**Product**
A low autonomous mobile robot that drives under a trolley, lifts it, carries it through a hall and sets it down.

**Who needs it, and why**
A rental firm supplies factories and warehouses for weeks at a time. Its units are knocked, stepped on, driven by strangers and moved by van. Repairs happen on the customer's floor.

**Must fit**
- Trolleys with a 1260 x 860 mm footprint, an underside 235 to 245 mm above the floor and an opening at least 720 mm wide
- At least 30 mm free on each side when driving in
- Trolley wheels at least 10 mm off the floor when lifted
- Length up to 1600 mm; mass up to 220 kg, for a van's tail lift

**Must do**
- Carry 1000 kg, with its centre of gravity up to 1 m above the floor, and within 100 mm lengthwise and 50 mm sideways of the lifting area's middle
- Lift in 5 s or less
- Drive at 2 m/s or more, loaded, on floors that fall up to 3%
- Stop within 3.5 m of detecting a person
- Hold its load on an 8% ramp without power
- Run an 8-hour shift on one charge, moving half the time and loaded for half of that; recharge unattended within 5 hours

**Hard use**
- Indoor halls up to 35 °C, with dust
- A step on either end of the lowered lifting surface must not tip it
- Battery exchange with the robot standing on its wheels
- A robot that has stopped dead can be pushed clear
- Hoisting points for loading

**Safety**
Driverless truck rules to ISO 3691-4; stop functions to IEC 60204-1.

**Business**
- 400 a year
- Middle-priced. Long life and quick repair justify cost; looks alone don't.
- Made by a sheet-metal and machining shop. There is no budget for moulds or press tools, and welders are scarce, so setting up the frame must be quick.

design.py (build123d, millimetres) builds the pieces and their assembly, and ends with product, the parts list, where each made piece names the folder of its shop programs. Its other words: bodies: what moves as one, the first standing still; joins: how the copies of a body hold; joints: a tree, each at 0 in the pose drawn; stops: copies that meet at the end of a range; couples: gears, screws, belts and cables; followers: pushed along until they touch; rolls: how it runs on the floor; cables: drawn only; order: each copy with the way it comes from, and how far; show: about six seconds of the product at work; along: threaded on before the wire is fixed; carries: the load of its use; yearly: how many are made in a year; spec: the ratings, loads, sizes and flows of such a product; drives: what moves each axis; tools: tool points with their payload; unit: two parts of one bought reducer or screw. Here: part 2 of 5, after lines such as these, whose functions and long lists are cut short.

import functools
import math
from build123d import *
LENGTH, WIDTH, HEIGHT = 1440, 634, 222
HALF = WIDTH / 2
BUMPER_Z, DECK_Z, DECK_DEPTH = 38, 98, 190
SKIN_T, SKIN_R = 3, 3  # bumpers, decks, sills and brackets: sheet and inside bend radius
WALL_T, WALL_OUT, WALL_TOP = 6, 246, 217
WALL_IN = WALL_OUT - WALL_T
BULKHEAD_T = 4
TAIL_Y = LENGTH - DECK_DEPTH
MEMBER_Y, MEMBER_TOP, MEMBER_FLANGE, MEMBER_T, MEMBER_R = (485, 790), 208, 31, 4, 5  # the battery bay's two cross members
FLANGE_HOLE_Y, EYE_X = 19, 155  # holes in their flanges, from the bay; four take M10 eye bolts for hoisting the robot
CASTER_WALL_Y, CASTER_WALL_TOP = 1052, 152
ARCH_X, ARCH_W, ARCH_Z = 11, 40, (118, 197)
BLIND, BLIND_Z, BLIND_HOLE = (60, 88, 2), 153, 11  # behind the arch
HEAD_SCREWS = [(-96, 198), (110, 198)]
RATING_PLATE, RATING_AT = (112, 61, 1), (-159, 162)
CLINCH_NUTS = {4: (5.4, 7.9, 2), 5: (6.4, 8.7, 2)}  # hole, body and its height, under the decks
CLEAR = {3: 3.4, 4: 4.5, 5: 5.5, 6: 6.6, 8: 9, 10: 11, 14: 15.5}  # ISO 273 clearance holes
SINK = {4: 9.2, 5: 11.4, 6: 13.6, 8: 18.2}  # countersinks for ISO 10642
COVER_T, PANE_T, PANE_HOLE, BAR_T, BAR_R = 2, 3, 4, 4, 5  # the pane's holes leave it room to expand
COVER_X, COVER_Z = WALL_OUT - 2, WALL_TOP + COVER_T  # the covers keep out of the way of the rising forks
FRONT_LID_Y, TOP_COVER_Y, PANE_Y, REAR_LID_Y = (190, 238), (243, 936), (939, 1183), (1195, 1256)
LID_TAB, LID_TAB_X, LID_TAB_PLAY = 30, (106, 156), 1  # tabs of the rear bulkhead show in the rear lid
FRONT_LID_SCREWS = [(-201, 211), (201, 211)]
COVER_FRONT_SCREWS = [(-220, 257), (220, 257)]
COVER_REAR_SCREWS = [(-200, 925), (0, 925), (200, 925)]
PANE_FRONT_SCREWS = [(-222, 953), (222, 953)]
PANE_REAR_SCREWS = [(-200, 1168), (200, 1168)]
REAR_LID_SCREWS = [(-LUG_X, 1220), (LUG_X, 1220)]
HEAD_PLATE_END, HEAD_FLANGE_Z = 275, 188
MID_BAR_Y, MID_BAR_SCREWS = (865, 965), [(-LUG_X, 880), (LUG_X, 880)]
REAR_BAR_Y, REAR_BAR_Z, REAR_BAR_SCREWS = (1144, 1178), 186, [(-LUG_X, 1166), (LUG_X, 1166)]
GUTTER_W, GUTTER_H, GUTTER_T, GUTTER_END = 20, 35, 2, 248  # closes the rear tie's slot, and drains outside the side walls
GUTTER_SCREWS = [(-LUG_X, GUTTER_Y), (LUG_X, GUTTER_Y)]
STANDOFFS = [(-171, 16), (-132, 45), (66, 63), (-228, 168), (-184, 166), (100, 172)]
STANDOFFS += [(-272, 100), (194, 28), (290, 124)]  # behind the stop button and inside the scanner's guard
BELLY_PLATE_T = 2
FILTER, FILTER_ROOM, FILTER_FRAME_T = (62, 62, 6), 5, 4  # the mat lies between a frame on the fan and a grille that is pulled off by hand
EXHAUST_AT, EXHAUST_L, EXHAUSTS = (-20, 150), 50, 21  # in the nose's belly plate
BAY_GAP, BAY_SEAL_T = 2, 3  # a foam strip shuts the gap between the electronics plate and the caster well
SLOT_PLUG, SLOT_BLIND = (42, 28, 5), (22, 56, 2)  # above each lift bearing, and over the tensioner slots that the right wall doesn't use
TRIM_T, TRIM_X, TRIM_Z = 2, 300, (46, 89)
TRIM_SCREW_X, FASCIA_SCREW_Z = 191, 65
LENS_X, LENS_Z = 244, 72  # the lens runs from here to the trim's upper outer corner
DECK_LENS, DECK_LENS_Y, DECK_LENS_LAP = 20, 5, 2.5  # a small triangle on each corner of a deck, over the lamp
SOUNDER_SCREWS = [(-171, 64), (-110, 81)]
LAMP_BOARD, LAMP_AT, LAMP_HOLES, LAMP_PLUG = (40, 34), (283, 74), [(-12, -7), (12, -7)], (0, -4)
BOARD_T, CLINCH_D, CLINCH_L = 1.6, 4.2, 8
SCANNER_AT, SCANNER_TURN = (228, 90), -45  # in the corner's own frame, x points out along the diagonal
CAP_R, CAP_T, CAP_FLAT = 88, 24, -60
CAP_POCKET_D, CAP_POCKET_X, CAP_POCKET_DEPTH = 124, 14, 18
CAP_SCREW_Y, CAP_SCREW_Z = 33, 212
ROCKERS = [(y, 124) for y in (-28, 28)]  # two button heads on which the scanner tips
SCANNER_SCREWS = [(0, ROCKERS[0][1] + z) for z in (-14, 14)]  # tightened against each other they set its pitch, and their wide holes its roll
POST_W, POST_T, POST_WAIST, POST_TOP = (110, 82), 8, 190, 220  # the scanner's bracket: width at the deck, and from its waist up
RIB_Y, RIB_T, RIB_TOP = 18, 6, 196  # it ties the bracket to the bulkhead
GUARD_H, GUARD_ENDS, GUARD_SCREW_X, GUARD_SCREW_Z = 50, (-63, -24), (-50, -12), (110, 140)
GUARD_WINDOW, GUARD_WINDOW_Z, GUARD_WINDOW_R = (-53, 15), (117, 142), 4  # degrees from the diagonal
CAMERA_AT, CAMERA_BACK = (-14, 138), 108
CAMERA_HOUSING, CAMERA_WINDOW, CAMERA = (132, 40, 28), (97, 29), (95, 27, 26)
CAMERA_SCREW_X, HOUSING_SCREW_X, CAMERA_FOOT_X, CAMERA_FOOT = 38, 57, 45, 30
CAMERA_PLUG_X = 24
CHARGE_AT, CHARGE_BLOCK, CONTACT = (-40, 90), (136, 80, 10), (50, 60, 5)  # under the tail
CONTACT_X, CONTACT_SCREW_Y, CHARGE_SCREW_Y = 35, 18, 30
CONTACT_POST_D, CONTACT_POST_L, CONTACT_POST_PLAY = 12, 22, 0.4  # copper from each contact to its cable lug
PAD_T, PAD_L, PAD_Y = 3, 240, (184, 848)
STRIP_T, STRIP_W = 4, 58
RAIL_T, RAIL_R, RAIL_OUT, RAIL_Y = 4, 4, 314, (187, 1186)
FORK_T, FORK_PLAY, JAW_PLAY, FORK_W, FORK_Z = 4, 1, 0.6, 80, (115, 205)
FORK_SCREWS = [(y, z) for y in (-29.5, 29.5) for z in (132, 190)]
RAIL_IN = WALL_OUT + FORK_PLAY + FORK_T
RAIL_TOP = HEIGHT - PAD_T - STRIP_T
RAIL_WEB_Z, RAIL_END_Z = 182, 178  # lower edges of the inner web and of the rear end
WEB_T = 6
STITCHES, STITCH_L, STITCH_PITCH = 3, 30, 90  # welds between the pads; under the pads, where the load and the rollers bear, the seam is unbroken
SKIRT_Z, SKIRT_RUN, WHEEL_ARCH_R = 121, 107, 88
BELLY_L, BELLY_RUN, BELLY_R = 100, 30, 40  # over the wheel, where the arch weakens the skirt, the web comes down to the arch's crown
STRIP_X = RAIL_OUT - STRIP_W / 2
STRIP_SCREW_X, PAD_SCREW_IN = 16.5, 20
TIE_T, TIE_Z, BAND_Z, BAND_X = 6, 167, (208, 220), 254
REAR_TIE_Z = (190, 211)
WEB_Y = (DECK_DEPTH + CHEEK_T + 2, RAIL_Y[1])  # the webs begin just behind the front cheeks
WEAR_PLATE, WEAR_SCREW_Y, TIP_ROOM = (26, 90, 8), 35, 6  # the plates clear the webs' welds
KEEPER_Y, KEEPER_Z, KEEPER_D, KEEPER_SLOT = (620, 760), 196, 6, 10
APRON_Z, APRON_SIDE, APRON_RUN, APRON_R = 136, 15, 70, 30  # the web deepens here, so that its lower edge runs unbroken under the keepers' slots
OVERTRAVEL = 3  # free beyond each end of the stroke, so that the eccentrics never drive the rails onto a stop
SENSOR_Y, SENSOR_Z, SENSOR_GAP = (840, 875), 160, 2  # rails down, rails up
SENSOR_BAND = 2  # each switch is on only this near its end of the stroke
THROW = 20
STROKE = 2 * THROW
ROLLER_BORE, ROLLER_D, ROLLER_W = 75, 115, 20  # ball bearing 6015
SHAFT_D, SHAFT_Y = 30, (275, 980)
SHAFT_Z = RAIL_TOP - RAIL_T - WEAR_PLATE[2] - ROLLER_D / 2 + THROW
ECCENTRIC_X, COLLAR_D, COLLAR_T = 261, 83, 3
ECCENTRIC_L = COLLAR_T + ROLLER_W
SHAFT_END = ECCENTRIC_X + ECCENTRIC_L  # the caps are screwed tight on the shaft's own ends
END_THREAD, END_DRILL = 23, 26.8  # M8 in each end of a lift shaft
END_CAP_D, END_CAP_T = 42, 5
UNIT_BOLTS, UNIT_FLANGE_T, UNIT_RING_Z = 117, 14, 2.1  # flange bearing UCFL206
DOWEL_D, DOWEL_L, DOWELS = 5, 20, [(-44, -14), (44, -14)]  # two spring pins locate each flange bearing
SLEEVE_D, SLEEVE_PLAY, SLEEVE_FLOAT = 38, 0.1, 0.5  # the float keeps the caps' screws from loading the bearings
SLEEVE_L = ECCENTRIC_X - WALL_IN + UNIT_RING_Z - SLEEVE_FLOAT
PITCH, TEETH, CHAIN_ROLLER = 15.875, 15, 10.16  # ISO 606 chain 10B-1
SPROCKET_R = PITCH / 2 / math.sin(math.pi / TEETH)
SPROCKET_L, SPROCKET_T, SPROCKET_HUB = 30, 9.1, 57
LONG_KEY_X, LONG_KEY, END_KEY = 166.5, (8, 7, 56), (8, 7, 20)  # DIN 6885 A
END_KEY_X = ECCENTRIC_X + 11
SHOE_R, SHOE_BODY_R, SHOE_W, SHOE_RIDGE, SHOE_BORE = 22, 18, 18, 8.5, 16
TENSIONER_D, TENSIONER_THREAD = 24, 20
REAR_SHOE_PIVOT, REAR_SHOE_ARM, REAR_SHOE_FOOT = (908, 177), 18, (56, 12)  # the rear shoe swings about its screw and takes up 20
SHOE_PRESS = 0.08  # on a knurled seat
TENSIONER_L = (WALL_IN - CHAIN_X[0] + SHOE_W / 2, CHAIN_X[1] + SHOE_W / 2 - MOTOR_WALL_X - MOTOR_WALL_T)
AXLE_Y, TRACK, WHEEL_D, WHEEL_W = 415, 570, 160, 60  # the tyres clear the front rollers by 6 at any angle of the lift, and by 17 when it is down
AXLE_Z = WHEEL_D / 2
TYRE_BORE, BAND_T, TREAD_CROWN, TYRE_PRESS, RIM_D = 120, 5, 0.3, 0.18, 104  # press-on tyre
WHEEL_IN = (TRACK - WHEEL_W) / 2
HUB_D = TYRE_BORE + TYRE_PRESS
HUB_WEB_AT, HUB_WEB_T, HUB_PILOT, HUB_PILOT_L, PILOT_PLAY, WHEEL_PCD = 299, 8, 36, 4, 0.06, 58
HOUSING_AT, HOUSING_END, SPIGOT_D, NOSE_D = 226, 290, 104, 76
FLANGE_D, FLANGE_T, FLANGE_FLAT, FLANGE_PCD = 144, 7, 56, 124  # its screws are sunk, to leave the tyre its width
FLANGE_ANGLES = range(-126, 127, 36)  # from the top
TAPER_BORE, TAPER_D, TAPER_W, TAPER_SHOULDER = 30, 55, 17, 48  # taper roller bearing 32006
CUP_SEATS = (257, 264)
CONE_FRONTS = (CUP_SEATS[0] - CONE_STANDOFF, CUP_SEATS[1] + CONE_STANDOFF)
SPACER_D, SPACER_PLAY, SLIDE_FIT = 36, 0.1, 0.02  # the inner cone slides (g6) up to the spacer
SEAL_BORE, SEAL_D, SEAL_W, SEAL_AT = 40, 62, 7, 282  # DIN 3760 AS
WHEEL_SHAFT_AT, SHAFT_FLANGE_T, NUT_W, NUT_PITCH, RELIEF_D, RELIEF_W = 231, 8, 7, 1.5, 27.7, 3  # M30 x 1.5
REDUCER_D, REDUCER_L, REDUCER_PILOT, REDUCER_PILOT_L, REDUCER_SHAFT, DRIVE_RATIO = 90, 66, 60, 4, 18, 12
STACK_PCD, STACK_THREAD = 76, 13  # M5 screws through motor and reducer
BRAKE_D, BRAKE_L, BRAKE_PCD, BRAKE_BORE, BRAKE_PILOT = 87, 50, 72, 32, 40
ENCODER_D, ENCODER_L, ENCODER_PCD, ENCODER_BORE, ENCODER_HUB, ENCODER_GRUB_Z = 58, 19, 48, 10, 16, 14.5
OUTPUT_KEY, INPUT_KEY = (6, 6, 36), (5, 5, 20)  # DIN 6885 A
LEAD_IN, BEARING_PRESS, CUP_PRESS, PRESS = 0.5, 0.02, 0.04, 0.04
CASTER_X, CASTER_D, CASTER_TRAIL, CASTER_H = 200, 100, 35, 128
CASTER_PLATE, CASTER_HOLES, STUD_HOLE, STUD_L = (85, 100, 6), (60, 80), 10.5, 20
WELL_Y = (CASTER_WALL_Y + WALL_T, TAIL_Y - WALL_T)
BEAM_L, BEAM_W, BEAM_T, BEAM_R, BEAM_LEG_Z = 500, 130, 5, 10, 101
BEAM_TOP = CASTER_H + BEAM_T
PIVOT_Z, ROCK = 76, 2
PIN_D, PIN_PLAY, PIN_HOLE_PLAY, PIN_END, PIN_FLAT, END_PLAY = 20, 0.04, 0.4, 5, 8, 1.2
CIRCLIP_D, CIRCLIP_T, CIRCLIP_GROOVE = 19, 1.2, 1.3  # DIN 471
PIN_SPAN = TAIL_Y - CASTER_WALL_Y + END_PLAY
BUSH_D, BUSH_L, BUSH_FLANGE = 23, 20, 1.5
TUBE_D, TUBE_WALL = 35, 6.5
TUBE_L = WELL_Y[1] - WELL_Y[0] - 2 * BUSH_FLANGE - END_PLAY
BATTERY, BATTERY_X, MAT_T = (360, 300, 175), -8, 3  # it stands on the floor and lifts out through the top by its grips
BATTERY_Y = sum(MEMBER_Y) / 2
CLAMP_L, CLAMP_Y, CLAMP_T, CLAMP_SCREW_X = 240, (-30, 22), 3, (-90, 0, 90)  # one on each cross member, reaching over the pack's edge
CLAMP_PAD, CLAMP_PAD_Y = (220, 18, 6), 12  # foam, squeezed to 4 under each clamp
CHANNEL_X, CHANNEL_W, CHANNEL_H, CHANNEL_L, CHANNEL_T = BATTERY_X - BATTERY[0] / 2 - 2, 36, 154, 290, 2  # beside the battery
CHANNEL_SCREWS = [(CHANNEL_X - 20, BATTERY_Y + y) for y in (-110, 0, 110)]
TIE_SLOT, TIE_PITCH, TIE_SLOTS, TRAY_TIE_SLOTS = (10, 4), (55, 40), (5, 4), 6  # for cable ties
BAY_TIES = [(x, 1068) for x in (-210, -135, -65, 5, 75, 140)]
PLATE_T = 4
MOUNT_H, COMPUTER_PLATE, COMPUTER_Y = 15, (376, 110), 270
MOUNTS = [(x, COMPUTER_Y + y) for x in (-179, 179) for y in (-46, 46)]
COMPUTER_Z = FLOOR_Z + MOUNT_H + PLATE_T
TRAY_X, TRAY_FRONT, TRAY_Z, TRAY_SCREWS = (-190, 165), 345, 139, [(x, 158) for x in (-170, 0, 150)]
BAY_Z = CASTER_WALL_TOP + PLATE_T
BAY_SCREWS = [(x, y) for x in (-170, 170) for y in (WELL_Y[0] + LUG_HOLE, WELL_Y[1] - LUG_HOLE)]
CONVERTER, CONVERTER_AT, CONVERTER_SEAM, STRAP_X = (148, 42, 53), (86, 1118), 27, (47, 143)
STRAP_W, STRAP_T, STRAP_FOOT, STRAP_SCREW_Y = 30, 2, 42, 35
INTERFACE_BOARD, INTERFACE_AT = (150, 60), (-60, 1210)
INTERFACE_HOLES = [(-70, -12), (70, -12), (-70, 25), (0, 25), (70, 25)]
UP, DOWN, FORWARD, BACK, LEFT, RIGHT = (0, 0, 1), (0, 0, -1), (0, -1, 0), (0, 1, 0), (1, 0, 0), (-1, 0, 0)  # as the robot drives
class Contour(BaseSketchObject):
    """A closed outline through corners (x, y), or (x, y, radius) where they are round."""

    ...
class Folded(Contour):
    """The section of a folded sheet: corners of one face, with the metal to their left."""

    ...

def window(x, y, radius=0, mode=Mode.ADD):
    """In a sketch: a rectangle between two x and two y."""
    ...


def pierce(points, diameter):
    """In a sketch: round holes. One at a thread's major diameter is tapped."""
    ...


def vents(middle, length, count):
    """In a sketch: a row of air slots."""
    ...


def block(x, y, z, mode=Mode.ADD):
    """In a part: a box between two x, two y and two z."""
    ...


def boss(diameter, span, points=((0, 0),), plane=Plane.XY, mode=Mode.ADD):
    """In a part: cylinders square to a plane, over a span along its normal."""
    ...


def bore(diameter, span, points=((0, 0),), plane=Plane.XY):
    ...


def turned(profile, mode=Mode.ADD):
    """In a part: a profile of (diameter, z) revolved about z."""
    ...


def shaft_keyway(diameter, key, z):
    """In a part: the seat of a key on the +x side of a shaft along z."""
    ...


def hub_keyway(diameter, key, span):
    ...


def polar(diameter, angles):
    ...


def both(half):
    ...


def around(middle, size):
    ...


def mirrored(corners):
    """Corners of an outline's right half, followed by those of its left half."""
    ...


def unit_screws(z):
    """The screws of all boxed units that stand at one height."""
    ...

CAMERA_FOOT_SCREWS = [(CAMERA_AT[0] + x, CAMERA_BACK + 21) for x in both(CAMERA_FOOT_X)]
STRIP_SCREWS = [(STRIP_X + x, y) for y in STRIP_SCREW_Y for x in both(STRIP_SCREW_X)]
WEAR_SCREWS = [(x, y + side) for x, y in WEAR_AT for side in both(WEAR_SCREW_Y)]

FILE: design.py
def make_rail_web():
    """Closes a rail to a channel; its lobes carry the forks and pass the switches, and its apron runs under the keepers' slots."""
    top, low, crown = RAIL_TOP - RAIL_T, FORK_Z[0] - 10, AXLE_Z + WHEEL_ARCH_R
    front, rear = KEEPER_Y[0] - APRON_SIDE, KEEPER_Y[1] + APRON_SIDE
    fore, aft = around(AXLE_Y, BELLY_L)
    with BuildPart() as web:
        with BuildSketch(Plane.YZ):
            window(WEB_Y, (RAIL_WEB_Z, top))
            for y in SHAFT_Y:
                window(around(y, FORK_W), (FORK_Z[0], top), 5)
            Contour((WEB_Y[0], top), (WEB_Y[0], RAIL_WEB_Z), (fore - BELLY_RUN, RAIL_WEB_Z, BELLY_R), (fore, crown, BELLY_R), (aft, crown, BELLY_R),
                    (aft + BELLY_RUN, RAIL_WEB_Z, BELLY_R), (front - APRON_RUN, RAIL_WEB_Z, APRON_R), (front, APRON_Z, APRON_R), (rear, APRON_Z, APRON_R),
                    (SENSOR_Y[0] - 14, SENSOR_Z - SENSOR_BAND), (SENSOR_Y[1], SENSOR_Z - SENSOR_BAND), (SENSOR_Y[1], top))
            window(around(SENSOR_Y[1], 44), (low, top), 5)
            window(around(SENSOR_Y[1], 24), (SENSOR_Z - STROKE + SENSOR_BAND, SENSOR_Z + 14), 3, Mode.SUBTRACT)
            with Locations(*[(y, (SHAFT_Z + OVERTRAVEL + low) / 2) for y in SHAFT_Y]):  # these back the forks' jaws in a crash
                SlotCenterToCenter(SHAFT_Z + OVERTRAVEL - low, SLEEVE_D + 2 * JAW_PLAY + 1, rotation=90, mode=Mode.SUBTRACT)
            with Locations(*[(y, KEEPER_Z - THROW) for y in KEEPER_Y]):
                SlotOverall(STROKE + KEEPER_D + 2 * OVERTRAVEL, KEEPER_SLOT, rotation=90, mode=Mode.SUBTRACT)
            with Locations(((sum(PAD_Y) + PAD_L) / 2, top)), GridLocations(STITCH_PITCH, 1, STITCHES + 1, 1):  # the edge is welded except at these
                Rectangle(STITCH_PITCH - STITCH_L, RAIL_T, mode=Mode.SUBTRACT)
            pierce([(shaft + y, z) for shaft in SHAFT_Y for y, z in FORK_SCREWS], 4)
        extrude(amount=WEB_T / 2, both=True)
    return web.part


def make_front_tie():
    edge = RAIL_OUT - STRIP_W - 0.5
    with BuildPart() as tie:
        with BuildSketch(Plane.XZ):
            Contour(*mirrored([(BAND_X, BAND_Z[0], 12), (BAND_X, TIE_Z, 4), (RAIL_OUT, TIE_Z, 2), (RAIL_OUT, RAIL_TOP), (edge, RAIL_TOP), (edge - 5, BAND_Z[1])]))
        extrude(amount=TIE_T)
    return tie.part


def make_rear_tie():
    with BuildPart() as tie:
        with BuildSketch(Plane.XZ):
            Contour(*mirrored([(RAIL_IN, REAR_TIE_Z[0], 3), (RAIL_IN, RAIL_END_Z, 3), (RAIL_OUT, RAIL_END_Z, 2), (RAIL_OUT, RAIL_TOP), (RAIL_IN, RAIL_TOP),
                               (RAIL_IN - 4, REAR_TIE_Z[1])]))
        extrude(amount=-TIE_T)
    return tie.part


def make_top_strip():
    with BuildPart() as strip:
        with BuildSketch():
            window(both(STRIP_W / 2), (RAIL_Y[0] - TIE_T, RAIL_Y[1] + TIE_T), 2)
            pierce([(side * (x - STRIP_X), y) for x, y in WEAR_SCREWS for side in both(1)], TIP_ROOM)  # under the pads, for the wear plates' screws
        extrude(amount=STRIP_T)
        with Locations(*[(x - STRIP_X, y, STRIP_T) for x, y in STRIP_SCREWS]):
            CounterSinkHole(CLEAR[4] / 2, SINK[4] / 2, counter_sink_angle=90)
    return strip.part


def make_grip_pad():
    with BuildPart() as pad:
        with BuildSketch():
            RectangleRounded(STRIP_W, PAD_L, 2)
            pierce([(x, y) for x in both(STRIP_SCREW_X) for y in both(PAD_L / 2 - PAD_SCREW_IN)], 10)
        extrude(amount=PAD_T)
    return pad.part


def make_wear_plate():
    with BuildPart() as plate:
        with BuildSketch():
            RectangleRounded(*WEAR_PLATE[:2], 4)
            pierce([(0, y) for y in both(WEAR_SCREW_Y)], CLEAR[4])
        extrude(amount=WEAR_PLATE[2])
    return plate.part


def make_guide_fork():
    jaw, (low, high) = SLEEVE_D / 2 + JAW_PLAY, FORK_Z
    with BuildPart() as fork:
        with BuildSketch(Plane.YZ):
            Contour(*mirrored([(jaw, SHAFT_Z + jaw + OVERTRAVEL, jaw), (jaw, low + 6), (jaw + 3, low), (FORK_W / 2, low, 5), (FORK_W / 2, high, 5)]))
        extrude(amount=FORK_T)
        with Locations(*[Plane((0, y, z), z_dir=RIGHT) for y, z in FORK_SCREWS]):
            CounterSinkHole(CLEAR[4] / 2, SINK[4] / 2, counter_sink_angle=90)
    return fork.part


# ================================================================ lift drive
LIFT_KEYS = [(LONG_KEY, LONG_KEY_X), (END_KEY, END_KEY_X), (END_KEY, -END_KEY_X)]


def make_lift_shaft():
    with BuildPart() as shaft:
        boss(SHAFT_D, both(SHAFT_END))
        chamfer(shaft.edges().filter_by(GeomType.CIRCLE), LEAD_IN)
        for key, z in LIFT_KEYS:
            shaft_keyway(SHAFT_D, key, z)
        for end in both(1):
            for d, depth in ((8, END_THREAD), (6.8, END_DRILL)):
                bore(d, (end * SHAFT_END, end * (SHAFT_END - depth)))
    return shaft.part


ROLLER_SEAT = ROLLER_BORE + BEARING_PRESS  # m5, ground
ECCENTRIC_PROFILE = [(ROLLER_SEAT - 2, ECCENTRIC_L), (ROLLER_SEAT, ECCENTRIC_L - 1), (ROLLER_SEAT, COLLAR_T), (COLLAR_D - 1, COLLAR_T), (COLLAR_D, COLLAR_T - LEAD_IN),
                     (COLLAR_D, 0)]


def make_eccentric():
    """The bearing seat lies about z; the shaft passes THROW to its -x side, and the key toward the thick side."""
    with BuildPart() as eccentric:
        turned([(0, ECCENTRIC_L), *ECCENTRIC_PROFILE, (0, 0)])
        with Locations(Plane((-THROW, 0, 0), z_dir=DOWN)):
            CounterSinkHole(SHAFT_D / 2 + 0.01, SHAFT_D / 2 + LEAD_IN, counter_sink_angle=90)
        with Locations((-THROW, 0, 0)):
            hub_keyway(SHAFT_D, END_KEY, (0, ECCENTRIC_L))
    return eccentric.part


def make_guide_sleeve():
    hole = SHAFT_D + SLEEVE_PLAY
    with BuildPart() as sleeve:
        turned([(hole, 0), (SLEEVE_D, 0), (SLEEVE_D, SLEEVE_L - LEAD_IN), (SLEEVE_D - 1, SLEEVE_L), (hole + 1, SLEEVE_L), (hole, SLEEVE_L - LEAD_IN)])
    return sleeve.part


def make_end_cap():
    with BuildPart() as cap:
        turned([(CLEAR[8], 0), (END_CAP_D, 0), (END_CAP_D, END_CAP_T - 1), (END_CAP_D - 2, END_CAP_T), (SINK[8], END_CAP_T), (CLEAR[8], END_CAP_T - (SINK[8] - CLEAR[8]) / 2)])
    return cap.part


def shoe_seat(length):
    seat = SHOE_BORE + SHOE_PRESS
    return [(seat - 1, length), (seat, length - 1), (seat, length - SHOE_W), (TENSIONER_D - 1, length - SHOE_W), (TENSIONER_D, length - SHOE_W - LEAD_IN)]


FRONT_POST_PROFILE = [*shoe_seat(TENSIONER_L[0]), (TENSIONER_D, LEAD_IN), (TENSIONER_D - 1, 0)]
REAR_POST_PROFILE = [*shoe_seat(TENSIONER_L[1]), (TENSIONER_D, REAR_SHOE_FOOT[1]), (REAR_SHOE_FOOT[0] - 1, REAR_SHOE_FOOT[1]), (REAR_SHOE_FOOT[0], REAR_SHOE_FOOT[1] - LEAD_IN),
                     (REAR_SHOE_FOOT[0], 0)]


def make_front_tensioner_post():
    with BuildPart() as post:
        turned([(8.5, TENSIONER_L[0]), *FRONT_POST_PROFILE, (10, 0), (10, TENSIONER_THREAD), (8.5, TENSIONER_THREAD)])
    return post.part


def make_rear_tensioner_post():
    with BuildPart() as post:
        turned([(0, TENSIONER_L[1]), *REAR_POST_PROFILE, (0, 0)])
        bore(10, (0, REAR_SHOE_FOOT[1]), [(REAR_SHOE_ARM, 0)])
    return post.part


def make_chain_shoe():
    low, high = around(SHOE_W / 2, SHOE_RIDGE)
    with BuildPart() as shoe:  # the chain's rollers ride on the ridge
        turned([(SHOE_BORE, 0), (2 * SHOE_BODY_R, 0), (2 * SHOE_BODY_R, low), (2 * SHOE_R, low), (2 * SHOE_R, high), (2 * SHOE_BODY_R, high), (2 * SHOE_BODY_R, SHOE_W),
                (SHOE_BORE, SHOE_W)])
    return shoe.part


# ================================================================ wheel drives; z of these pieces is the place along the axle
CUP_SEAT = TAPER_D - CUP_PRESS
HOUSING_INNER_OUTSIDE = [(SPIGOT_D - 2, HOUSING_AT), (SPIGOT_D, HOUSING_AT + 1), (SPIGOT_D, WALL_OUT), (FLANGE_D - 1, WALL_OUT), (FLANGE_D, WALL_OUT + LEAD_IN)]
HOUSING_OUTER_OUTSIDE = [(NOSE_D - 2, HOUSING_END), (NOSE_D, HOUSING_END - 1), (NOSE_D, WALL_OUT + FLANGE_T), (FLANGE_D - 1, WALL_OUT + FLANGE_T),
                         (FLANGE_D, WALL_OUT + FLANGE_T - LEAD_IN)]
HOUSING_INNER_BORE = [(REDUCER_PILOT + 1, HOUSING_AT), (REDUCER_PILOT, HOUSING_AT + LEAD_IN), (REDUCER_PILOT, HOUSING_AT + REDUCER_PILOT_L),
                      (TAPER_D + 2, HOUSING_AT + REDUCER_PILOT_L),
                      (CUP_SEAT, HOUSING_AT + REDUCER_PILOT_L + 1), (CUP_SEAT, CUP_SEATS[0]), (TAPER_SHOULDER, CUP_SEATS[0])]
HOUSING_OUTER_BORE = [(SEAL_D + 0.8, HOUSING_END), (SEAL_D, HOUSING_END - 1), (SEAL_D, SEAL_AT), (TAPER_D + 2, SEAL_AT), (CUP_SEAT, SEAL_AT - 1), (CUP_SEAT, CUP_SEATS[1]),
                      (TAPER_SHOULDER, CUP_SEATS[1])]
FLANGE_SCREWS, REDUCER_SCREWS, MOTOR_SCREWS = polar(FLANGE_PCD, FLANGE_ANGLES), polar(STACK_PCD, range(0, 360, 90)), polar(STACK_PCD, range(45, 360, 90))
BRAKE_SCREWS, ENCODER_SCREWS, WHEEL_SCREWS = polar(BRAKE_PCD, range(0, 360, 120)), polar(ENCODER_PCD, (0, 180)), polar(WHEEL_PCD, range(30, 360, 60))


def make_axle_housing():
    with BuildPart() as housing:
        turned(HOUSING_INNER_OUTSIDE + HOUSING_OUTER_OUTSIDE[::-1] + HOUSING_OUTER_BORE + HOUSING_INNER_BORE[::-1])
        block((-FLANGE_D, -FLANGE_FLAT), both(FLANGE_D), (WALL_OUT, WALL_OUT + FLANGE_T), Mode.SUBTRACT)  # clears the floor
        with Locations(*[(x, y, WALL_OUT + FLANGE_T) for x, y in FLANGE_SCREWS]):
            CounterSinkHole(CLEAR[6] / 2, SINK[6] / 2, counter_sink_angle=90)
        bore(5, (HOUSING_AT, HOUSING_AT + STACK_THREAD), REDUCER_SCREWS)
        bore(4.2, (HOUSING_AT, HOUSING_AT + STACK_THREAD + 3), REDUCER_SCREWS)
    return housing.part


NUT_AT, SLIDE_SEAT, CONE_SEAT, SPACER_L = CONE_FRONTS[0] - TAPER_W, TAPER_BORE - SLIDE_FIT, TAPER_BORE + BEARING_PRESS, CONE_FRONTS[1] - CONE_FRONTS[0]
WHEEL_SHAFT_STEM = [(TAPER_BORE - 2, WHEEL_SHAFT_AT), (TAPER_BORE, WHEEL_SHAFT_AT + 1), (TAPER_BORE, NUT_AT + 1), (SLIDE_SEAT, NUT_AT + 2), (SLIDE_SEAT, CONE_FRONTS[1] - 1),
                    (CONE_SEAT, CONE_FRONTS[1]), (CONE_SEAT, CONE_FRONTS[1] + TAPER_W),
                    (SEAL_BORE - 2, CONE_FRONTS[1] + TAPER_W), (SEAL_BORE, CONE_FRONTS[1] + TAPER_W + 2),
                    (SEAL_BORE, HUB_WEB_AT - SHAFT_FLANGE_T), (NOSE_D - 1, HUB_WEB_AT - SHAFT_FLANGE_T), (NOSE_D, HUB_WEB_AT - SHAFT_FLANGE_T + LEAD_IN)]
SHAFT_PILOT = HUB_PILOT - PILOT_PLAY
WHEEL_SHAFT_HEAD = [(SHAFT_PILOT - 1, HUB_WEB_AT + HUB_PILOT_L - LEAD_IN), (SHAFT_PILOT, HUB_WEB_AT + HUB_PILOT_L - 1), (SHAFT_PILOT, HUB_WEB_AT), (NOSE_D - 1, HUB_WEB_AT),
                    (NOSE_D, HUB_WEB_AT - LEAD_IN)]


def make_wheel_shaft():
    end = WHEEL_SHAFT_HEAD[0][1]
    with BuildPart() as shaft:
        turned([(REDUCER_SHAFT + 1, WHEEL_SHAFT_AT), *WHEEL_SHAFT_STEM, *WHEEL_SHAFT_HEAD[::-1], (REDUCER_SHAFT + 0.02, end), (REDUCER_SHAFT + 0.02, WHEEL_SHAFT_AT + LEAD_IN)])
        turned([(RELIEF_D, NUT_AT), (TAPER_BORE + 1, NUT_AT), (TAPER_BORE + 1, NUT_AT + RELIEF_W), (RELIEF_D, NUT_AT + RELIEF_W)], Mode.SUBTRACT)
        hub_keyway(REDUCER_SHAFT, OUTPUT_KEY, (WHEEL_SHAFT_AT, end))
        bore(8, (HUB_WEB_AT - SHAFT_FLANGE_T, HUB_WEB_AT), WHEEL_SCREWS)
    return shaft.part


def make_bearing_spacer():
    with BuildPart() as spacer:
        turned([(TAPER_BORE + SPACER_PLAY, 0), (SPACER_D, 0), (SPACER_D, SPACER_L), (TAPER_BORE + SPACER_PLAY, SPACER_L)])
    return spacer.part


HUB_LEAD_IN = [(HUB_D - 2, WHEEL_IN + WHEEL_W), (HUB_D, WHEEL_IN + WHEEL_W - 2)]
HUB_INNER_BORE = [(RIM_D + 2, WHEEL_IN), (RIM_D, WHEEL_IN + 1), (RIM_D, HUB_WEB_AT), (HUB_PILOT + 1, HUB_WEB_AT), (HUB_PILOT, HUB_WEB_AT + LEAD_IN),
                  (HUB_PILOT, HUB_WEB_AT + HUB_PILOT_L)]
HUB_OUTER_BORE = [(RIM_D + 2, WHEEL_IN + WHEEL_W), (RIM_D, WHEEL_IN + WHEEL_W - 1), (RIM_D, HUB_WEB_AT + HUB_WEB_T)]


def make_wheel_hub():
    with BuildPart() as hub:
        turned([(HUB_D, WHEEL_IN), *HUB_LEAD_IN[::-1], *HUB_OUTER_BORE, (0, HUB_WEB_AT + HUB_WEB_T), (0, HUB_WEB_AT + HUB_PILOT_L), *HUB_INNER_BORE[::-1]])
        bore(CLEAR[8], (HUB_WEB_AT, HUB_WEB_AT + HUB_WEB_T), WHEEL_SCREWS)
    return hub.part


def make_tyre():
    band, edge = TYRE_BORE / 2 + BAND_T, WHEEL_D / 2 - TREAD_CROWN
    with BuildPart() as tyre:
        with BuildSketch(Plane.XZ):
            Contour((band, WHEEL_IN), (edge, WHEEL_IN, 2), (WHEEL_D / 2, TRACK / 2), (edge, WHEEL_IN + WHEEL_W, 2), (band, WHEEL_IN + WHEEL_W))
        revolve(axis=Axis.Z)
    return tyre.part


def make_tyre_band():
    with BuildPart() as band:
        boss(TYRE_BORE + 2 * BAND_T, (WHEEL_IN, WHEEL_IN + WHEEL_W))
        bore(TYRE_BORE, (WHEEL_IN, WHEEL_IN + WHEEL_W))
    return band.part


# ================================================================ caster beam, about its pivot
CASTER_BOLTS = [(x, y) for x in both(CASTER_HOLES[0] / 2) for y in both(CASTER_HOLES[1] / 2)]


def make_caster_beam():
    top, leg, low = BEAM_TOP - PIVOT_Z, BEAM_LEG_Z - PIVOT_Z, -TUBE_D / 2 - 10
    with BuildPart() as beam:
        with BuildSketch(Plane.YZ):
            Folded([(BEAM_W / 2, low), (BEAM_W / 2, top), (-BEAM_W / 2, top), (-BEAM_W / 2, low)], BEAM_T, BEAM_R)
        extrude(amount=BEAM_L / 2, both=True)
        with BuildSketch(Plane.XZ):
            Contour(*mirrored([(20, low, 15), (80, leg, 20), (BEAM_L, leg), (BEAM_L, 2 * top)]))
            pierce([(0, 0)], TUBE_D + 0.3)
        extrude(amount=BEAM_W, both=True, mode=Mode.INTERSECT)
        bore(STUD_HOLE, (top - BEAM_T, top), [(caster + x, y) for caster in both(CASTER_X) for x, y in CASTER_BOLTS])
    return beam.part


def make_pivot_tube():
    hole, end = TUBE_D - 2 * TUBE_WALL, TUBE_L / 2
    seat = [(BUSH_D + 2, end), (BUSH_D, end - 1), (BUSH_D, end - BUSH_L - 2), (hole, end - BUSH_L - 2)]
    with BuildPart() as tube:
        turned([(TUBE_D, -end), (TUBE_D, end), *seat, *[(d, -z) for d, z in seat[::-1]]])
    return tube.part


PIN_FLAT_FROM = PIN_SPAN / 2 - WALL_T - 1


def make_pivot_pin():
    d, end, groove = PIN_D - PIN_PLAY, PIN_SPAN / 2 + PIN_END, PIN_SPAN / 2
    half = [(0, end), (d - 2, end), (d, end - 1), (d, groove + CIRCLIP_GROOVE), (CIRCLIP_D, groove + CIRCLIP_GROOVE), (CIRCLIP_D, groove), (d, groove)]
    with BuildPart() as pin:
        turned(half + [(d, -z) for d, z in half[::-1]])
        block(both(PIN_D), (-PIN_D, -PIN_FLAT), (PIN_FLAT_FROM, end), Mode.SUBTRACT)
    return pin.part


# ================================================================ covers and trim
def flat_cover(y, screws, thickness=COVER_T, hole=CLEAR[4]):
    with BuildPart() as cover:
        with BuildSketch():
            window(both(COVER_X), y, 3)
            pierce(screws, hole)
        extrude(amount=thickness)
    return cover.part


def make_front_lid():
    return flat_cover(FRONT_LID_Y, FRONT_LID_SCREWS)


def make_top_cover():
    return flat_cover(TOP_COVER_Y, COVER_FRONT_SCREWS + COVER_REAR_SCREWS)


def make_window_pane():
    return flat_cover(PANE_Y, PANE_FRONT_SCREWS + PANE_REAR_SCREWS, PANE_T, PANE_HOLE)


def make_rear_lid():
    blank = flat_cover(REAR_LID_Y, REAR_LID_SCREWS)
    with BuildPart() as lid:
        add(blank)
        for x in LID_TAB_X:
            block(around(x, LID_TAB + LID_TAB_PLAY), around(TAIL_Y - WALL_T / 2, WALL_T + LID_TAB_PLAY), (0, COVER_T), Mode.SUBTRACT)
    return lid.part


def make_gutter():
    """It lies along z, with its back at y = 0."""
    with BuildPart() as gutter:
        with BuildSketch():
            window(both(GUTTER_W / 2), (0, GUTTER_H))
            window(both(GUTTER_W / 2 - GUTTER_T), (GUTTER_T, GUTTER_H), mode=Mode.SUBTRACT)
        extrude(amount=GUTTER_END, both=True)
        bore(CLEAR[4], (-GUTTER_T, 0), [(0, x) for x, _ in GUTTER_SCREWS], Plane.XZ)
    return gutter.part


def make_head_plate():
    face = DECK_DEPTH + BULKHEAD_T
    with BuildPart() as plate:
        with BuildSketch(Plane.YZ):
            Folded([(HEAD_PLATE_END, WALL_TOP), (face, WALL_TOP), (face, HEAD_FLANGE_Z)], BAR_T, BAR_R)
        extrude(amount=WALL_IN - 6, both=True)
        bore(CLEAR[4], (-face - BAR_T, -face), HEAD_SCREWS, Plane.XZ)
        block(around(ARCH_X, BLIND[0] + 4), (face, face + BAR_T), (HEAD_FLANGE_Z, BLIND_Z + BLIND[1] / 2 + 1), Mode.SUBTRACT)
        bore(4, (WALL_TOP - BAR_T, WALL_TOP), FRONT_LID_SCREWS + COVER_FRONT_SCREWS)
    return plate.part


def make_mid_crossbar():
    with BuildPart() as bar:
        with BuildSketch():
            window(both(WALL_IN - 1), MID_BAR_Y, 3)
            pierce(COVER_REAR_SCREWS, 4)
            pierce(PANE_FRONT_SCREWS, 3)
        extrude(amount=-BAR_T)
        with Locations(*MID_BAR_SCREWS):
            CounterSinkHole(CLEAR[4] / 2, SINK[4] / 2, counter_sink_angle=90)
    return bar.part

def make_rear_crossbar():
    with BuildPart() as bar:
        with BuildSketch(Plane.YZ):
            Folded([(REAR_BAR_Y[1], 0), (REAR_BAR_Y[0], 0), (REAR_BAR_Y[0], REAR_BAR_Z - WALL_TOP)], BAR_T, BAR_R)
        extrude(amount=WALL_IN - 1, both=True)
        bore(3, (-BAR_T, 0), PANE_REAR_SCREWS)
        with Locations(*REAR_BAR_SCREWS):
            CounterSinkHole(CLEAR[4] / 2, SINK[4] / 2, counter_sink_angle=90)
    return bar.part


def belly_plate():
    """In a sketch: the plate that closes a deck's box from below."""
    side, front, rear = HALF - SKIN_T - 1, SKIN_T + 1, DECK_DEPTH - 1
    Contour(*mirrored([(side, front, 10), (side, rear, 14)]))
    pierce(STANDOFFS, CLEAR[5])


SOUNDER_AT = tuple(sum(c) / 2 for c in zip(*SOUNDER_SCREWS))
CHARGE_SCREWS = [(0, y) for y in both(CHARGE_SCREW_Y)]
CONTACT_POSTS = [(x, 0) for x in both(CONTACT_X)]
CONTACT_SCREWS = [(x, y) for x in both(CONTACT_X) for y in both(CONTACT_SCREW_Y)]


def make_nose_belly_plate():
    with BuildPart() as plate:
        with BuildSketch():
            belly_plate()
            with Locations(SOUNDER_AT), GridLocations(1, 7, 1, 5):  # the sounder speaks through these
                SlotOverall(30, 3, mode=Mode.SUBTRACT)
            vents(EXHAUST_AT, EXHAUST_L, EXHAUSTS)
        extrude(amount=BELLY_PLATE_T)
    return plate.part


def make_tail_belly_plate():
    with BuildPart() as plate:
        with BuildSketch():
            belly_plate()
            with Locations(CHARGE_AT):
                pierce(CHARGE_SCREWS, CLEAR[5])
                for x in both(CONTACT_X):
                    window(around(x, 30), both(CHARGE_BLOCK[1] / 2 - 4), 6, Mode.SUBTRACT)
        extrude(amount=BELLY_PLATE_T)
    return plate.part


def make_fascia_trim():
    low, high = TRIM_Z
    with BuildPart() as trim:
        with BuildSketch(Plane.XZ):
            Contour(*mirrored([(192, low, 60), (TRIM_X, 61, 4), (TRIM_X, LENS_Z - 0.6), (LENS_X - 2, high), (91, high, 2), (74, 55, 12)]))
            pierce([(x, FASCIA_SCREW_Z) for x in both(TRIM_SCREW_X)], CLEAR[8])
        extrude(amount=TRIM_T)
    return trim.part


def make_lens():
    with BuildPart() as lens:
        with BuildSketch(Plane.XZ):
            Contour((TRIM_X, LENS_Z, 1), (TRIM_X, TRIM_Z[1], 1), (LENS_X, TRIM_Z[1], 0.5))
        extrude(amount=TRIM_T / 2, both=True)
    return lens.part


def make_deck_lens():
    with BuildPart() as lens:
        with BuildSketch():
            Contour((0, 0, 1), (DECK_LENS, 0, 1), (0, DECK_LENS, 1))
        extrude(amount=TRIM_T)
    return lens.part


def make_rating_plate():
    with BuildPart() as plate:
        with BuildSketch(Plane.XZ):
            RectangleRounded(*RATING_PLATE[:2], 2)
        extrude(amount=RATING_PLATE[2])
    return plate.part


# ================================================================ sensor mounts
CAP_SCREWS = [(y, CAP_SCREW_Z) for y in both(CAP_SCREW_Y)]
CAP_THREAD = 14


def make_scanner_bracket():
    """Welded to the deck and backed by a rib, it carries the cap and the scanner apart from each other."""
    foot, head = POST_W[0] / 2, POST_W[1] / 2
    with BuildPart() as bracket:
        with BuildSketch(Plane.YZ.offset(CAP_FLAT)):
            Contour(*mirrored([(foot, DECK_Z), (head, POST_WAIST), (head, POST_TOP, 3)]))
            pierce(SCANNER_SCREWS + CAP_SCREWS, CLEAR[6])
            pierce(ROCKERS, 5)
        extrude(amount=-POST_T)
    return bracket.part


def make_scanner_rib():
    bulkhead = RIB_Y - (DECK_DEPTH - SCANNER_AT[1]) * math.sqrt(2)
    with BuildPart() as rib:
        with BuildSketch(Plane.XZ.offset(-RIB_Y)):
            window((bulkhead, CAP_FLAT - POST_T), (DECK_Z, RIB_TOP))
        extrude(amount=RIB_T)
    return rib.part


def make_scanner_cap():
    """Its top lies at z = 0."""
    with BuildPart() as cap:
        with BuildSketch():
            Circle(CAP_R)
            window((-2 * CAP_R, CAP_FLAT), both(CAP_R), mode=Mode.SUBTRACT)
        extrude(amount=-CAP_T)
        chamfer(cap.edges().group_by(Axis.Z)[-1], 1)
        bore(CAP_POCKET_D, (-CAP_T, CAP_POCKET_DEPTH - CAP_T), [(CAP_POCKET_X, 0)])
        for d, depth in ((6, CAP_THREAD), (5, CAP_THREAD + 3)):
            bore(d, (CAP_FLAT, CAP_FLAT + depth), [(y, z - HEIGHT) for y, z in CAP_SCREWS], Plane.YZ)
    return cap.part


def make_scanner_guard():
    with BuildPart() as guard:
        with BuildSketch(Plane.XY.offset(DECK_Z)):
            Folded([(GUARD_ENDS[0], -CAP_R), (CAP_R, -CAP_R), (CAP_R, CAP_R), (GUARD_ENDS[1], CAP_R)], SKIN_T, CAP_R - SKIN_T)
        extrude(amount=GUARD_H)
        with BuildSketch(Plane.XY.offset(GUARD_WINDOW_Z[0])):  # the scanner's display is read through this
            Contour((0, 0), *polar(4 * CAP_R, GUARD_WINDOW))
        extrude(amount=GUARD_WINDOW_Z[1] - GUARD_WINDOW_Z[0], mode=Mode.SUBTRACT)
        fillet([e for e in guard.edges(Select.LAST).filter_by(GeomType.LINE) if math.isclose(e.length, SKIN_T, abs_tol=0.01)], GUARD_WINDOW_R)
        for x, side in zip(GUARD_SCREW_X, (1, -1)):
            bore(CLEAR[6], (side * (CAP_R - SKIN_T), side * CAP_R), [(x, z) for z in GUARD_SCREW_Z], Plane.XZ)
    return guard.part


HOUSING_THREAD = 10


def make_camera_housing():
    """Its back lies at z = 0."""
    with BuildPart() as housing:
        with BuildSketch():
            RectangleRounded(*CAMERA_HOUSING[:2], 3)
        extrude(amount=CAMERA_HOUSING[2])
        chamfer(housing.edges().group_by(Axis.Z)[-1], 2)
        with BuildSketch():
            RectangleRounded(*CAMERA_WINDOW, 5.5)
        extrude(amount=CAMERA_HOUSING[2], mode=Mode.SUBTRACT)
        for d, depth in ((4, HOUSING_THREAD), (3.3, HOUSING_THREAD + 3)):
            bore(d, (0, depth), [(x, 0) for x in both(HOUSING_SCREW_X)])
    return housing.part


def make_camera_bracket():
    x, z = CAMERA_AT
    with BuildPart() as bracket:
        with BuildSketch(Plane.YZ.offset(x)):
            Folded([(CAMERA_BACK, z + CAMERA_HOUSING[1] / 2 - 2), (CAMERA_BACK, DECK_Z), (CAMERA_BACK + CAMERA_FOOT, DECK_Z)], SKIN_T, SKIN_R)
        extrude(amount=CAMERA_HOUSING[0] / 2, both=True)
        bore(CLEAR[5], (DECK_Z, DECK_Z + SKIN_T), CAMERA_FOOT_SCREWS)
        for d, places in ((CLEAR[3], both(CAMERA_SCREW_X)), (CLEAR[4], both(HOUSING_SCREW_X)), (14, [CAMERA_PLUG_X])):
            bore(d, (-CAMERA_BACK - SKIN_T, -CAMERA_BACK), [(x + place, z) for place in places], Plane.XZ)
    return bracket.part


# ================================================================ carriers of the electrics
def make_battery_clamp():
    with BuildPart() as clamp:
        with BuildSketch():
            window(both(CLAMP_L / 2), CLAMP_Y, 5)
            pierce([(x, -FLANGE_HOLE_Y) for x in CLAMP_SCREW_X], CLEAR[4])
        extrude(amount=CLAMP_T)
    return clamp.part


def make_battery_mat():
    with BuildPart() as mat:
        with BuildSketch():
            RectangleRounded(BATTERY[0] - 10, BATTERY[1] - 10, 10)
        extrude(amount=MAT_T)
    return mat.part


def make_arch_blind():
    """Keeps fingers and dust out of the drive bay; the camera's cable passes through it."""
    with BuildPart() as blind:
        with BuildSketch():
            RectangleRounded(*BLIND[:2], 5)
            pierce([(0, CAMERA_AT[1] - BLIND_Z)], BLIND_HOLE)
        extrude(amount=-BLIND[2])
    return blind.part


def make_air_filter():
    with BuildPart() as mat:
        with BuildSketch():
            RectangleRounded(*FILTER[:2], 4)
        extrude(amount=FILTER[2])
    return mat.part


def make_slot_plug():
    with BuildPart() as plug:
        with BuildSketch():
            RectangleRounded(*SLOT_PLUG[:2], 2)
        extrude(amount=SLOT_PLUG[2])
    return plug.part


def make_slot_blind():
    with BuildPart() as blind:
        with BuildSketch():
            RectangleRounded(*SLOT_BLIND[:2], 5)
        extrude(amount=SLOT_BLIND[2])
    return blind.part


def make_clamp_pad():
    with BuildPart() as pad:
        with BuildSketch():
            RectangleRounded(*CLAMP_PAD[:2], 5)
        extrude(amount=-CLAMP_PAD[2])
    return pad.part


def make_cable_channel():
    """With the right side wall it makes the harness's way past the battery, which it also locates."""
    with BuildPart() as channel:
        with BuildSketch(Plane.XZ):
            Folded([(-CHANNEL_W, 0), (0, 0), (0, CHANNEL_H)], CHANNEL_T, CHANNEL_T)
        extrude(amount=CHANNEL_L / 2, both=True)
        bore(CLEAR[4], (0, CHANNEL_T), [(x - CHANNEL_X, y - BATTERY_Y) for x, y in CHANNEL_SCREWS])
        with BuildSketch(Plane.YZ):
            with Locations((0, CHANNEL_H / 2 + TIE_SLOT[1])), GridLocations(*TIE_PITCH, *TIE_SLOTS):
                SlotOverall(*TIE_SLOT)
        extrude(amount=-CHANNEL_T, mode=Mode.SUBTRACT)
    return channel.part


def make_computer_plate():
    with BuildPart() as plate:
        with BuildSketch():
            window(both(COMPUTER_PLATE[0] / 2), around(COMPUTER_Y, COMPUTER_PLATE[1]), 5)
            pierce(MOUNTS, CLEAR[4])
            pierce(unit_screws(COMPUTER_Z), 4)
        extrude(amount=-PLATE_T)
    return plate.part


def make_controller_tray():
    face = MEMBER_Y[0] - MEMBER_T
    with BuildPart() as tray:
        with BuildSketch(Plane.YZ.offset(TRAY_X[0])):
            Folded([(TRAY_FRONT, TRAY_Z - PLATE_T), (face, TRAY_Z - PLATE_T), (face, TRAY_SCREWS[0][1] + 10)], PLATE_T, BAR_R)
        extrude(amount=TRAY_X[1] - TRAY_X[0])
        bore(CLEAR[4], (-face, PLATE_T - face), TRAY_SCREWS, Plane.XZ)
        bore(4, (TRAY_Z - PLATE_T, TRAY_Z), unit_screws(TRAY_Z))
        with BuildSketch(Plane.XY.offset(TRAY_Z)):
            with Locations((sum(TRAY_X) / 2, TRAY_FRONT + 2 * PLATE_T)), GridLocations(TIE_PITCH[0], 1, TRAY_TIE_SLOTS, 1):
                SlotOverall(*TIE_SLOT)
        extrude(amount=-PLATE_T, mode=Mode.SUBTRACT)
    return tray.part


STRAP_SCREWS = [(x, CONVERTER_AT[1] + y) for x in STRAP_X for y in both(STRAP_SCREW_Y)]
INTERFACE_STANDOFFS = [(INTERFACE_AT[0] + x, INTERFACE_AT[1] + y) for x, y in INTERFACE_HOLES]


def bay_outline(beyond):
    """Corners of the electronics plate, or of what stands beyond its sides and its rear edge."""
    side, rear = WALL_IN - BAY_GAP + beyond, WELL_Y[1] - BAY_GAP + beyond
    return mirrored([(side, CASTER_WALL_Y + 1, WALL_T - 1), (side, rear, 10 + beyond)])


def make_electronics_plate():
    with BuildPart() as plate:
        with BuildSketch():
            Contour(*bay_outline(0))
            pierce(BAY_SCREWS, CLEAR[4])
            pierce(unit_screws(BAY_Z) + STRAP_SCREWS + BAY_TIES, 4)
            pierce(INTERFACE_STANDOFFS, CLINCH_D)
        extrude(amount=-PLATE_T)
    return plate.part


def make_bay_seal():
    with BuildPart() as strip:
        with BuildSketch():
            Contour(*bay_outline(BAY_SEAL_T))
            Contour(*bay_outline(0), mode=Mode.SUBTRACT)
            window(both(WALL_OUT), (CASTER_WALL_Y, WELL_Y[0]), mode=Mode.SUBTRACT)
        extrude(amount=-PLATE_T)
    return strip.part


def make_converter_strap():
    side, top = CONVERTER[1] / 2 + 0.3, CONVERTER[2]
    with BuildPart() as strap:
        with BuildSketch(Plane.YZ):
            Folded([(-STRAP_FOOT, 0), (-side, 0), (-side, top), (side, top), (side, 0), (STRAP_FOOT, 0)], STRAP_T, STRAP_T)
        extrude(amount=STRAP_W / 2, both=True)
        bore(CLEAR[4], (0, top + STRAP_T), [(0, y) for y in (-STRAP_SCREW_Y, 0, STRAP_SCREW_Y)])
    return strap.part


def make_charge_block():
    with BuildPart() as insulator:
        with BuildSketch():
            RectangleRounded(*CHARGE_BLOCK[:2], 8)
            pierce(CHARGE_SCREWS + CONTACT_SCREWS, CLEAR[5])
            pierce(CONTACT_POSTS, CONTACT_POST_D + CONTACT_POST_PLAY)
        extrude(amount=-CHARGE_BLOCK[2])
    return insulator.part


def make_charge_contact():
    with BuildPart() as contact:
        with BuildSketch():
            RectangleRounded(*CONTACT[:2], 6)
        extrude(amount=CONTACT[2])
        with Locations(*[(0, y, CONTACT[2]) for y in (-CONTACT_SCREW_Y, 0, CONTACT_SCREW_Y)]):
            CounterSinkHole(CLEAR[5] / 2, SINK[5] / 2, counter_sink_angle=90)
    return contact.part


def make_contact_post():
    """It passes freely through the block, so contact, post and lug are clamped metal to metal."""
    with BuildPart() as post:
        turned([(CLEAR[5], 0), (CONTACT_POST_D, 0), (CONTACT_POST_D, CONTACT_POST_L - LEAD_IN), (CONTACT_POST_D - 1, CONTACT_POST_L), (CLEAR[5], CONTACT_POST_L)])
    return post.part


def bare_board(size, holes):
    with BuildPart() as board:
        with BuildSketch():
            Rectangle(*size)
            pierce(holes, 3.2)
        extrude(amount=BOARD_T)
    return board.part


def make_interface_board():
    return bare_board(INTERFACE_BOARD, INTERFACE_HOLES)


def make_lamp_board():
    return bare_board(LAMP_BOARD, LAMP_HOLES)


# ================================================================ standard parts
SOCKET_HEAD = {3: (5.5, 2.5), 4: (7, 3), 5: (8.5, 4), 6: (10, 5), 8: (13, 6), 10: (16, 8), 14: (21, 12)}  # ISO 4762: head, key
BUTTON_HEAD = {3: (5.7, 1.65, 2), 4: (7.6, 2.2, 2.5), 5: (9.5, 2.75, 3), 6: (10.5, 3.3, 4), 8: (14, 4.4, 5), 10: (17.5, 5.5, 6)}  # ISO 7380: head, height, key
NUTS = {5: (8, 4.7), 6: (10, 5.2), 8: (13, 6.8), 10: (16, 8.4), 14: (21, 12.8)}  # ISO 4032: across flats, height
NYLON_COLLARS = {5: (7.5, 1.5), 6: (9.4, 1.8), 8: (12.2, 2.4)}  # ISO 7040: diameter and height above the hexagon
WASHER, SAFETY_WASHER = (10.5, 20, 2), (15, 22, 1.5)  # ISO 7089 M10; ribbed, M14


def hexagon(flats, span, mode=Mode.ADD):
    with BuildSketch(Plane.XY.offset(span[0])) as section:
        RegularPolygon(flats / 2, 6, major_radius=False)
    extrude(section.sketch, span[1] - span[0], mode=mode)


def make_screw(standard, d, length):
    tip = [(0, -length), (0.8 * d, -length), (d, 0.1 * d - length)]
    with BuildPart() as screw:
        if standard == 4762:
            (head, key), top = SOCKET_HEAD[d], d
            turned([*tip, (d, 0), (head, 0), (head, 0.9 * d), (head - 0.2 * d, d), (0, d)])
        elif standard == 7380:
            head, top, key = BUTTON_HEAD[d]
            turned([*tip, (d, 0), (head, 0), (head, 0.15 * top), (0.9 * head, 0.4 * top), (0.7 * head, 0.75 * top), (0.42 * head, top), (0, top)])
        elif standard == 10642:
            top, key = 0, BUTTON_HEAD[d][2]
            turned([*tip, (d, -0.62 * d), (2.24 * d, 0), (0, 0)])
        else:  # ISO 4026 set screw
            top, key = 0, d / 2
            turned([*tip, (d, 0), (0, 0)])
        hexagon(key, (top - 0.45 * d, top), Mode.SUBTRACT)
    return screw.part


def make_nut(d, flats=None, height=None):
    flats, height = (flats, height) if flats else NUTS[d]
    with BuildPart() as nut:
        hexagon(flats, (0, height))
        bore(d, (0, height))
    return nut.part


def make_nylon_nut(d):
    (flats, height), (collar, rise) = NUTS[d], NYLON_COLLARS[d]
    with BuildPart() as nut:
        hexagon(flats, (0, height))
        turned([(0, height), (collar, height), (0.85 * collar, height + rise), (0, height + rise)])
        bore(d, (0, height + rise))
    return nut.part


def make_clinch_nut(d):
    shank, body, height = CLINCH_NUTS[d]
    with BuildPart() as nut:
        turned([(d, -0.9), (shank, -0.9), (shank, 0), (body, 0), (body, height), (d, height)])
    return nut.part


def make_caster_stud():
    with BuildPart() as stud:
        turned([(0, 2.3), (15.5, 2.3), (15.5, 0), (STUD_HOLE + PRESS, 0), (STUD_HOLE + PRESS, -3), (10, -3.5), (10, 1 - STUD_L), (8, -STUD_L), (0, -STUD_L)])
    return stud.part


def make_ring(inner, outer, height):
    with BuildPart() as ring:
        turned([(inner, 0), (outer, 0), (outer, height), (inner, height)])
    return ring.part


def make_key(width, height, length):
    with BuildPart() as key:
        with BuildSketch():
            SlotOverall(length, width)
        extrude(amount=height)
        chamfer(key.faces().sort_by(Axis.Z)[0].edges() + key.faces().sort_by(Axis.Z)[-1].edges(), 0.3 if width > 5 else 0.2)
    return key.part


def make_spring_pin():
    with BuildPart() as pin:
        turned([(DOWEL_D - 2, 0), (DOWEL_D - 1, 0), (DOWEL_D, -1), (DOWEL_D, 1 - DOWEL_L), (DOWEL_D - 1, -DOWEL_L), (DOWEL_D - 2, -DOWEL_L)])
        block(both(0.3), (0, DOWEL_D), (-DOWEL_L, 0), Mode.SUBTRACT)
    return pin.part


def make_circlip():
    inner = CIRCLIP_D / 2
    with BuildPart() as ring:
        with BuildSketch():
            with Locations((0, 0.5)):
                Circle(inner + 2.1)
            window(both(5.8), (-inner - 3.2, -6), 1)
            Circle(inner, mode=Mode.SUBTRACT)
            window(both(1.8), (-2 * inner, 0), mode=Mode.SUBTRACT)
            pierce([(x, -inner - 1.3) for x in both(3.8)], 2)
        extrude(amount=CIRCLIP_T)
    return ring.part


def make_pivot_bush():
    with BuildPart() as bush:
        turned([(PIN_D, -BUSH_L), (BUSH_D - 0.4, -BUSH_L), (BUSH_D + PRESS, 0.6 - BUSH_L), (BUSH_D + PRESS, 0), (30, 0), (30, BUSH_FLANGE), (PIN_D, BUSH_FLANGE)])
    return bush.part


def make_lock_nut():
    with BuildPart() as nut:
        turned([(TAPER_BORE, 0), (38, 0), (45, 1.5), (45, NUT_W), (TAPER_BORE, NUT_W)])
        with Locations((0, 0, NUT_W / 2)), PolarLocations(22.5, 4):
            Box(4, 5, NUT_W, mode=Mode.SUBTRACT)
    return nut.part


def make_taper_bearing_cup():
    with BuildPart() as cup:
        turned([(44.09, 0), (TAPER_D - 2, 0), (TAPER_D, 1), (TAPER_D, 13), (51.49, 13)])
    return cup.part


def make_taper_bearing_cone():
    with BuildPart() as cone:
        turned([(TAPER_BORE, 0), (35.5, 0), (35.5, 2.2), (34.1, 2.2), (39.1, 13.8), (43, 13.8), (43, TAPER_W), (TAPER_BORE + 2, TAPER_W), (TAPER_BORE, TAPER_W - 1)])
        with Locations(*[Rot(0, 0, 360 * k / 19) * Pos(21.25, 0, 8) * Rot(0, 14.06, 0) for k in range(19)]):
            Cone(2.76, 3.14, 11.5)
    return cone.part


def make_shaft_seal():
    with BuildPart() as seal:  # its open side and spring face -z
        turned([(60.5, 7), (SEAL_D + 0.2, 6.3), (SEAL_D + 0.2, 0.7), (60.5, 0), (56.5, 0), (56, 5), (44.2, 5), (44.2, 3), (45, 1), (43.2, 0.4), (SEAL_BORE, 2), (42.9, 5),
                (SEAL_BORE, 6.3), (SEAL_BORE, 6.7), (43, 7)])
    return seal.part


def make_roller_inner_ring():
    with BuildPart() as ring:
        turned([(ROLLER_BORE + 2, 0), (88, 0), (88, 5), (96, 7), (96, 13), (88, 15), (88, ROLLER_W), (ROLLER_BORE + 2, ROLLER_W), (ROLLER_BORE, ROLLER_W - 1), (ROLLER_BORE, 1)])
    return ring.part


def make_roller_outer_ring():
    with BuildPart() as ring:
        turned([(88.1, 1), (103, 1), (103, 0), (ROLLER_D - 2, 0), (ROLLER_D, 1), (ROLLER_D, ROLLER_W - 1), (ROLLER_D - 2, ROLLER_W), (103, ROLLER_W), (103, ROLLER_W - 1),
                (88.1, ROLLER_W - 1), (88.1, 15.05), (96.1, 13.05), (96.1, 6.95), (88.1, 4.95)])
    return ring.part


def make_flange_bearing_housing():
    """UCFL206 with the outer ring of its insert."""
    with BuildPart() as housing:
        with BuildSketch():
            Contour((-95.5, 0, 15.5), (0, -44, 40), (95.5, 0, 15.5), (0, 44, 40))
            pierce([(x, 0) for x in both(UNIT_BOLTS / 2)], 16)
            pierce(DOWELS, DOWEL_D)
        extrude(amount=UNIT_FLANGE_T)
        turned([(0, UNIT_FLANGE_T), (76, UNIT_FLANGE_T), (73, 31), (0, 31)])
        nipple = Plane((0, 0, 23), z_dir=(1, 1.2, 0))
        boss(7, (30, 44), plane=nipple)
        boss(4.4, (30, 48), plane=nipple)
        turned([(0, 0), (68, 0), (68, 8.5), (39.8, 8.5), (39.8, 12.95), (47.1, 14.95), (47.1, 21.05), (39.8, 23.05), (39.8, 27.5), (56, 27.5), (56, 31), (0, 31)], Mode.SUBTRACT)
    return housing.part


GRUB_PLANES = [Plane((0, 0, 35), z_dir=(*way, 0)) for way in polar(2, (30, 150))]


def make_flange_bearing_ring():
    with BuildPart() as ring:
        turned([(SHAFT_D, UNIT_RING_Z), (39.7, UNIT_RING_Z), (39.7, 13), (47, 15), (47, 21), (39.7, 23), (39.7, 40.2), (SHAFT_D, 40.2)])
        for plane in GRUB_PLANES:
            bore(6, (0, SHAFT_D), plane=plane)
    return ring.part


def make_sprocket(shaft):
    """10B-1; a tooth gap and the keyway point along +x, the hub along +z."""
    seat, tip, half = 0.505 * CHAIN_ROLLER, 41.6, SPROCKET_T / 2
    with BuildPart() as sprocket:
        turned([(shaft, -half), (67, -half), (2 * tip, 2 - half), (2 * tip, half - 2), (67, half), (SPROCKET_HUB, half), (SPROCKET_HUB, SPROCKET_L - half),
                (shaft, SPROCKET_L - half)])
        with BuildSketch():
            with PolarLocations(SPROCKET_R, TEETH):
                Contour((-seat / math.sin(math.radians(27)), 0, seat), (5, -8.35), (5, 8.35))
        extrude(amount=half, both=True, mode=Mode.SUBTRACT)
        hub_keyway(shaft, LONG_KEY, (-half, SPROCKET_L))
        for way in (LEFT, BACK):
            bore(6, (0, SPROCKET_HUB), plane=Plane((0, 0, SPROCKET_L / 2), z_dir=way))
    return sprocket.part


def link_plate(span):
    with BuildSketch(Plane.XY.offset(span[0])) as plate:
        SlotCenterToCenter(PITCH, 14.7)
        pierce([(0, y) for y in both((11.8 + PITCH) / 2)], PITCH)
    extrude(plate.sketch, span[1] - span[0])
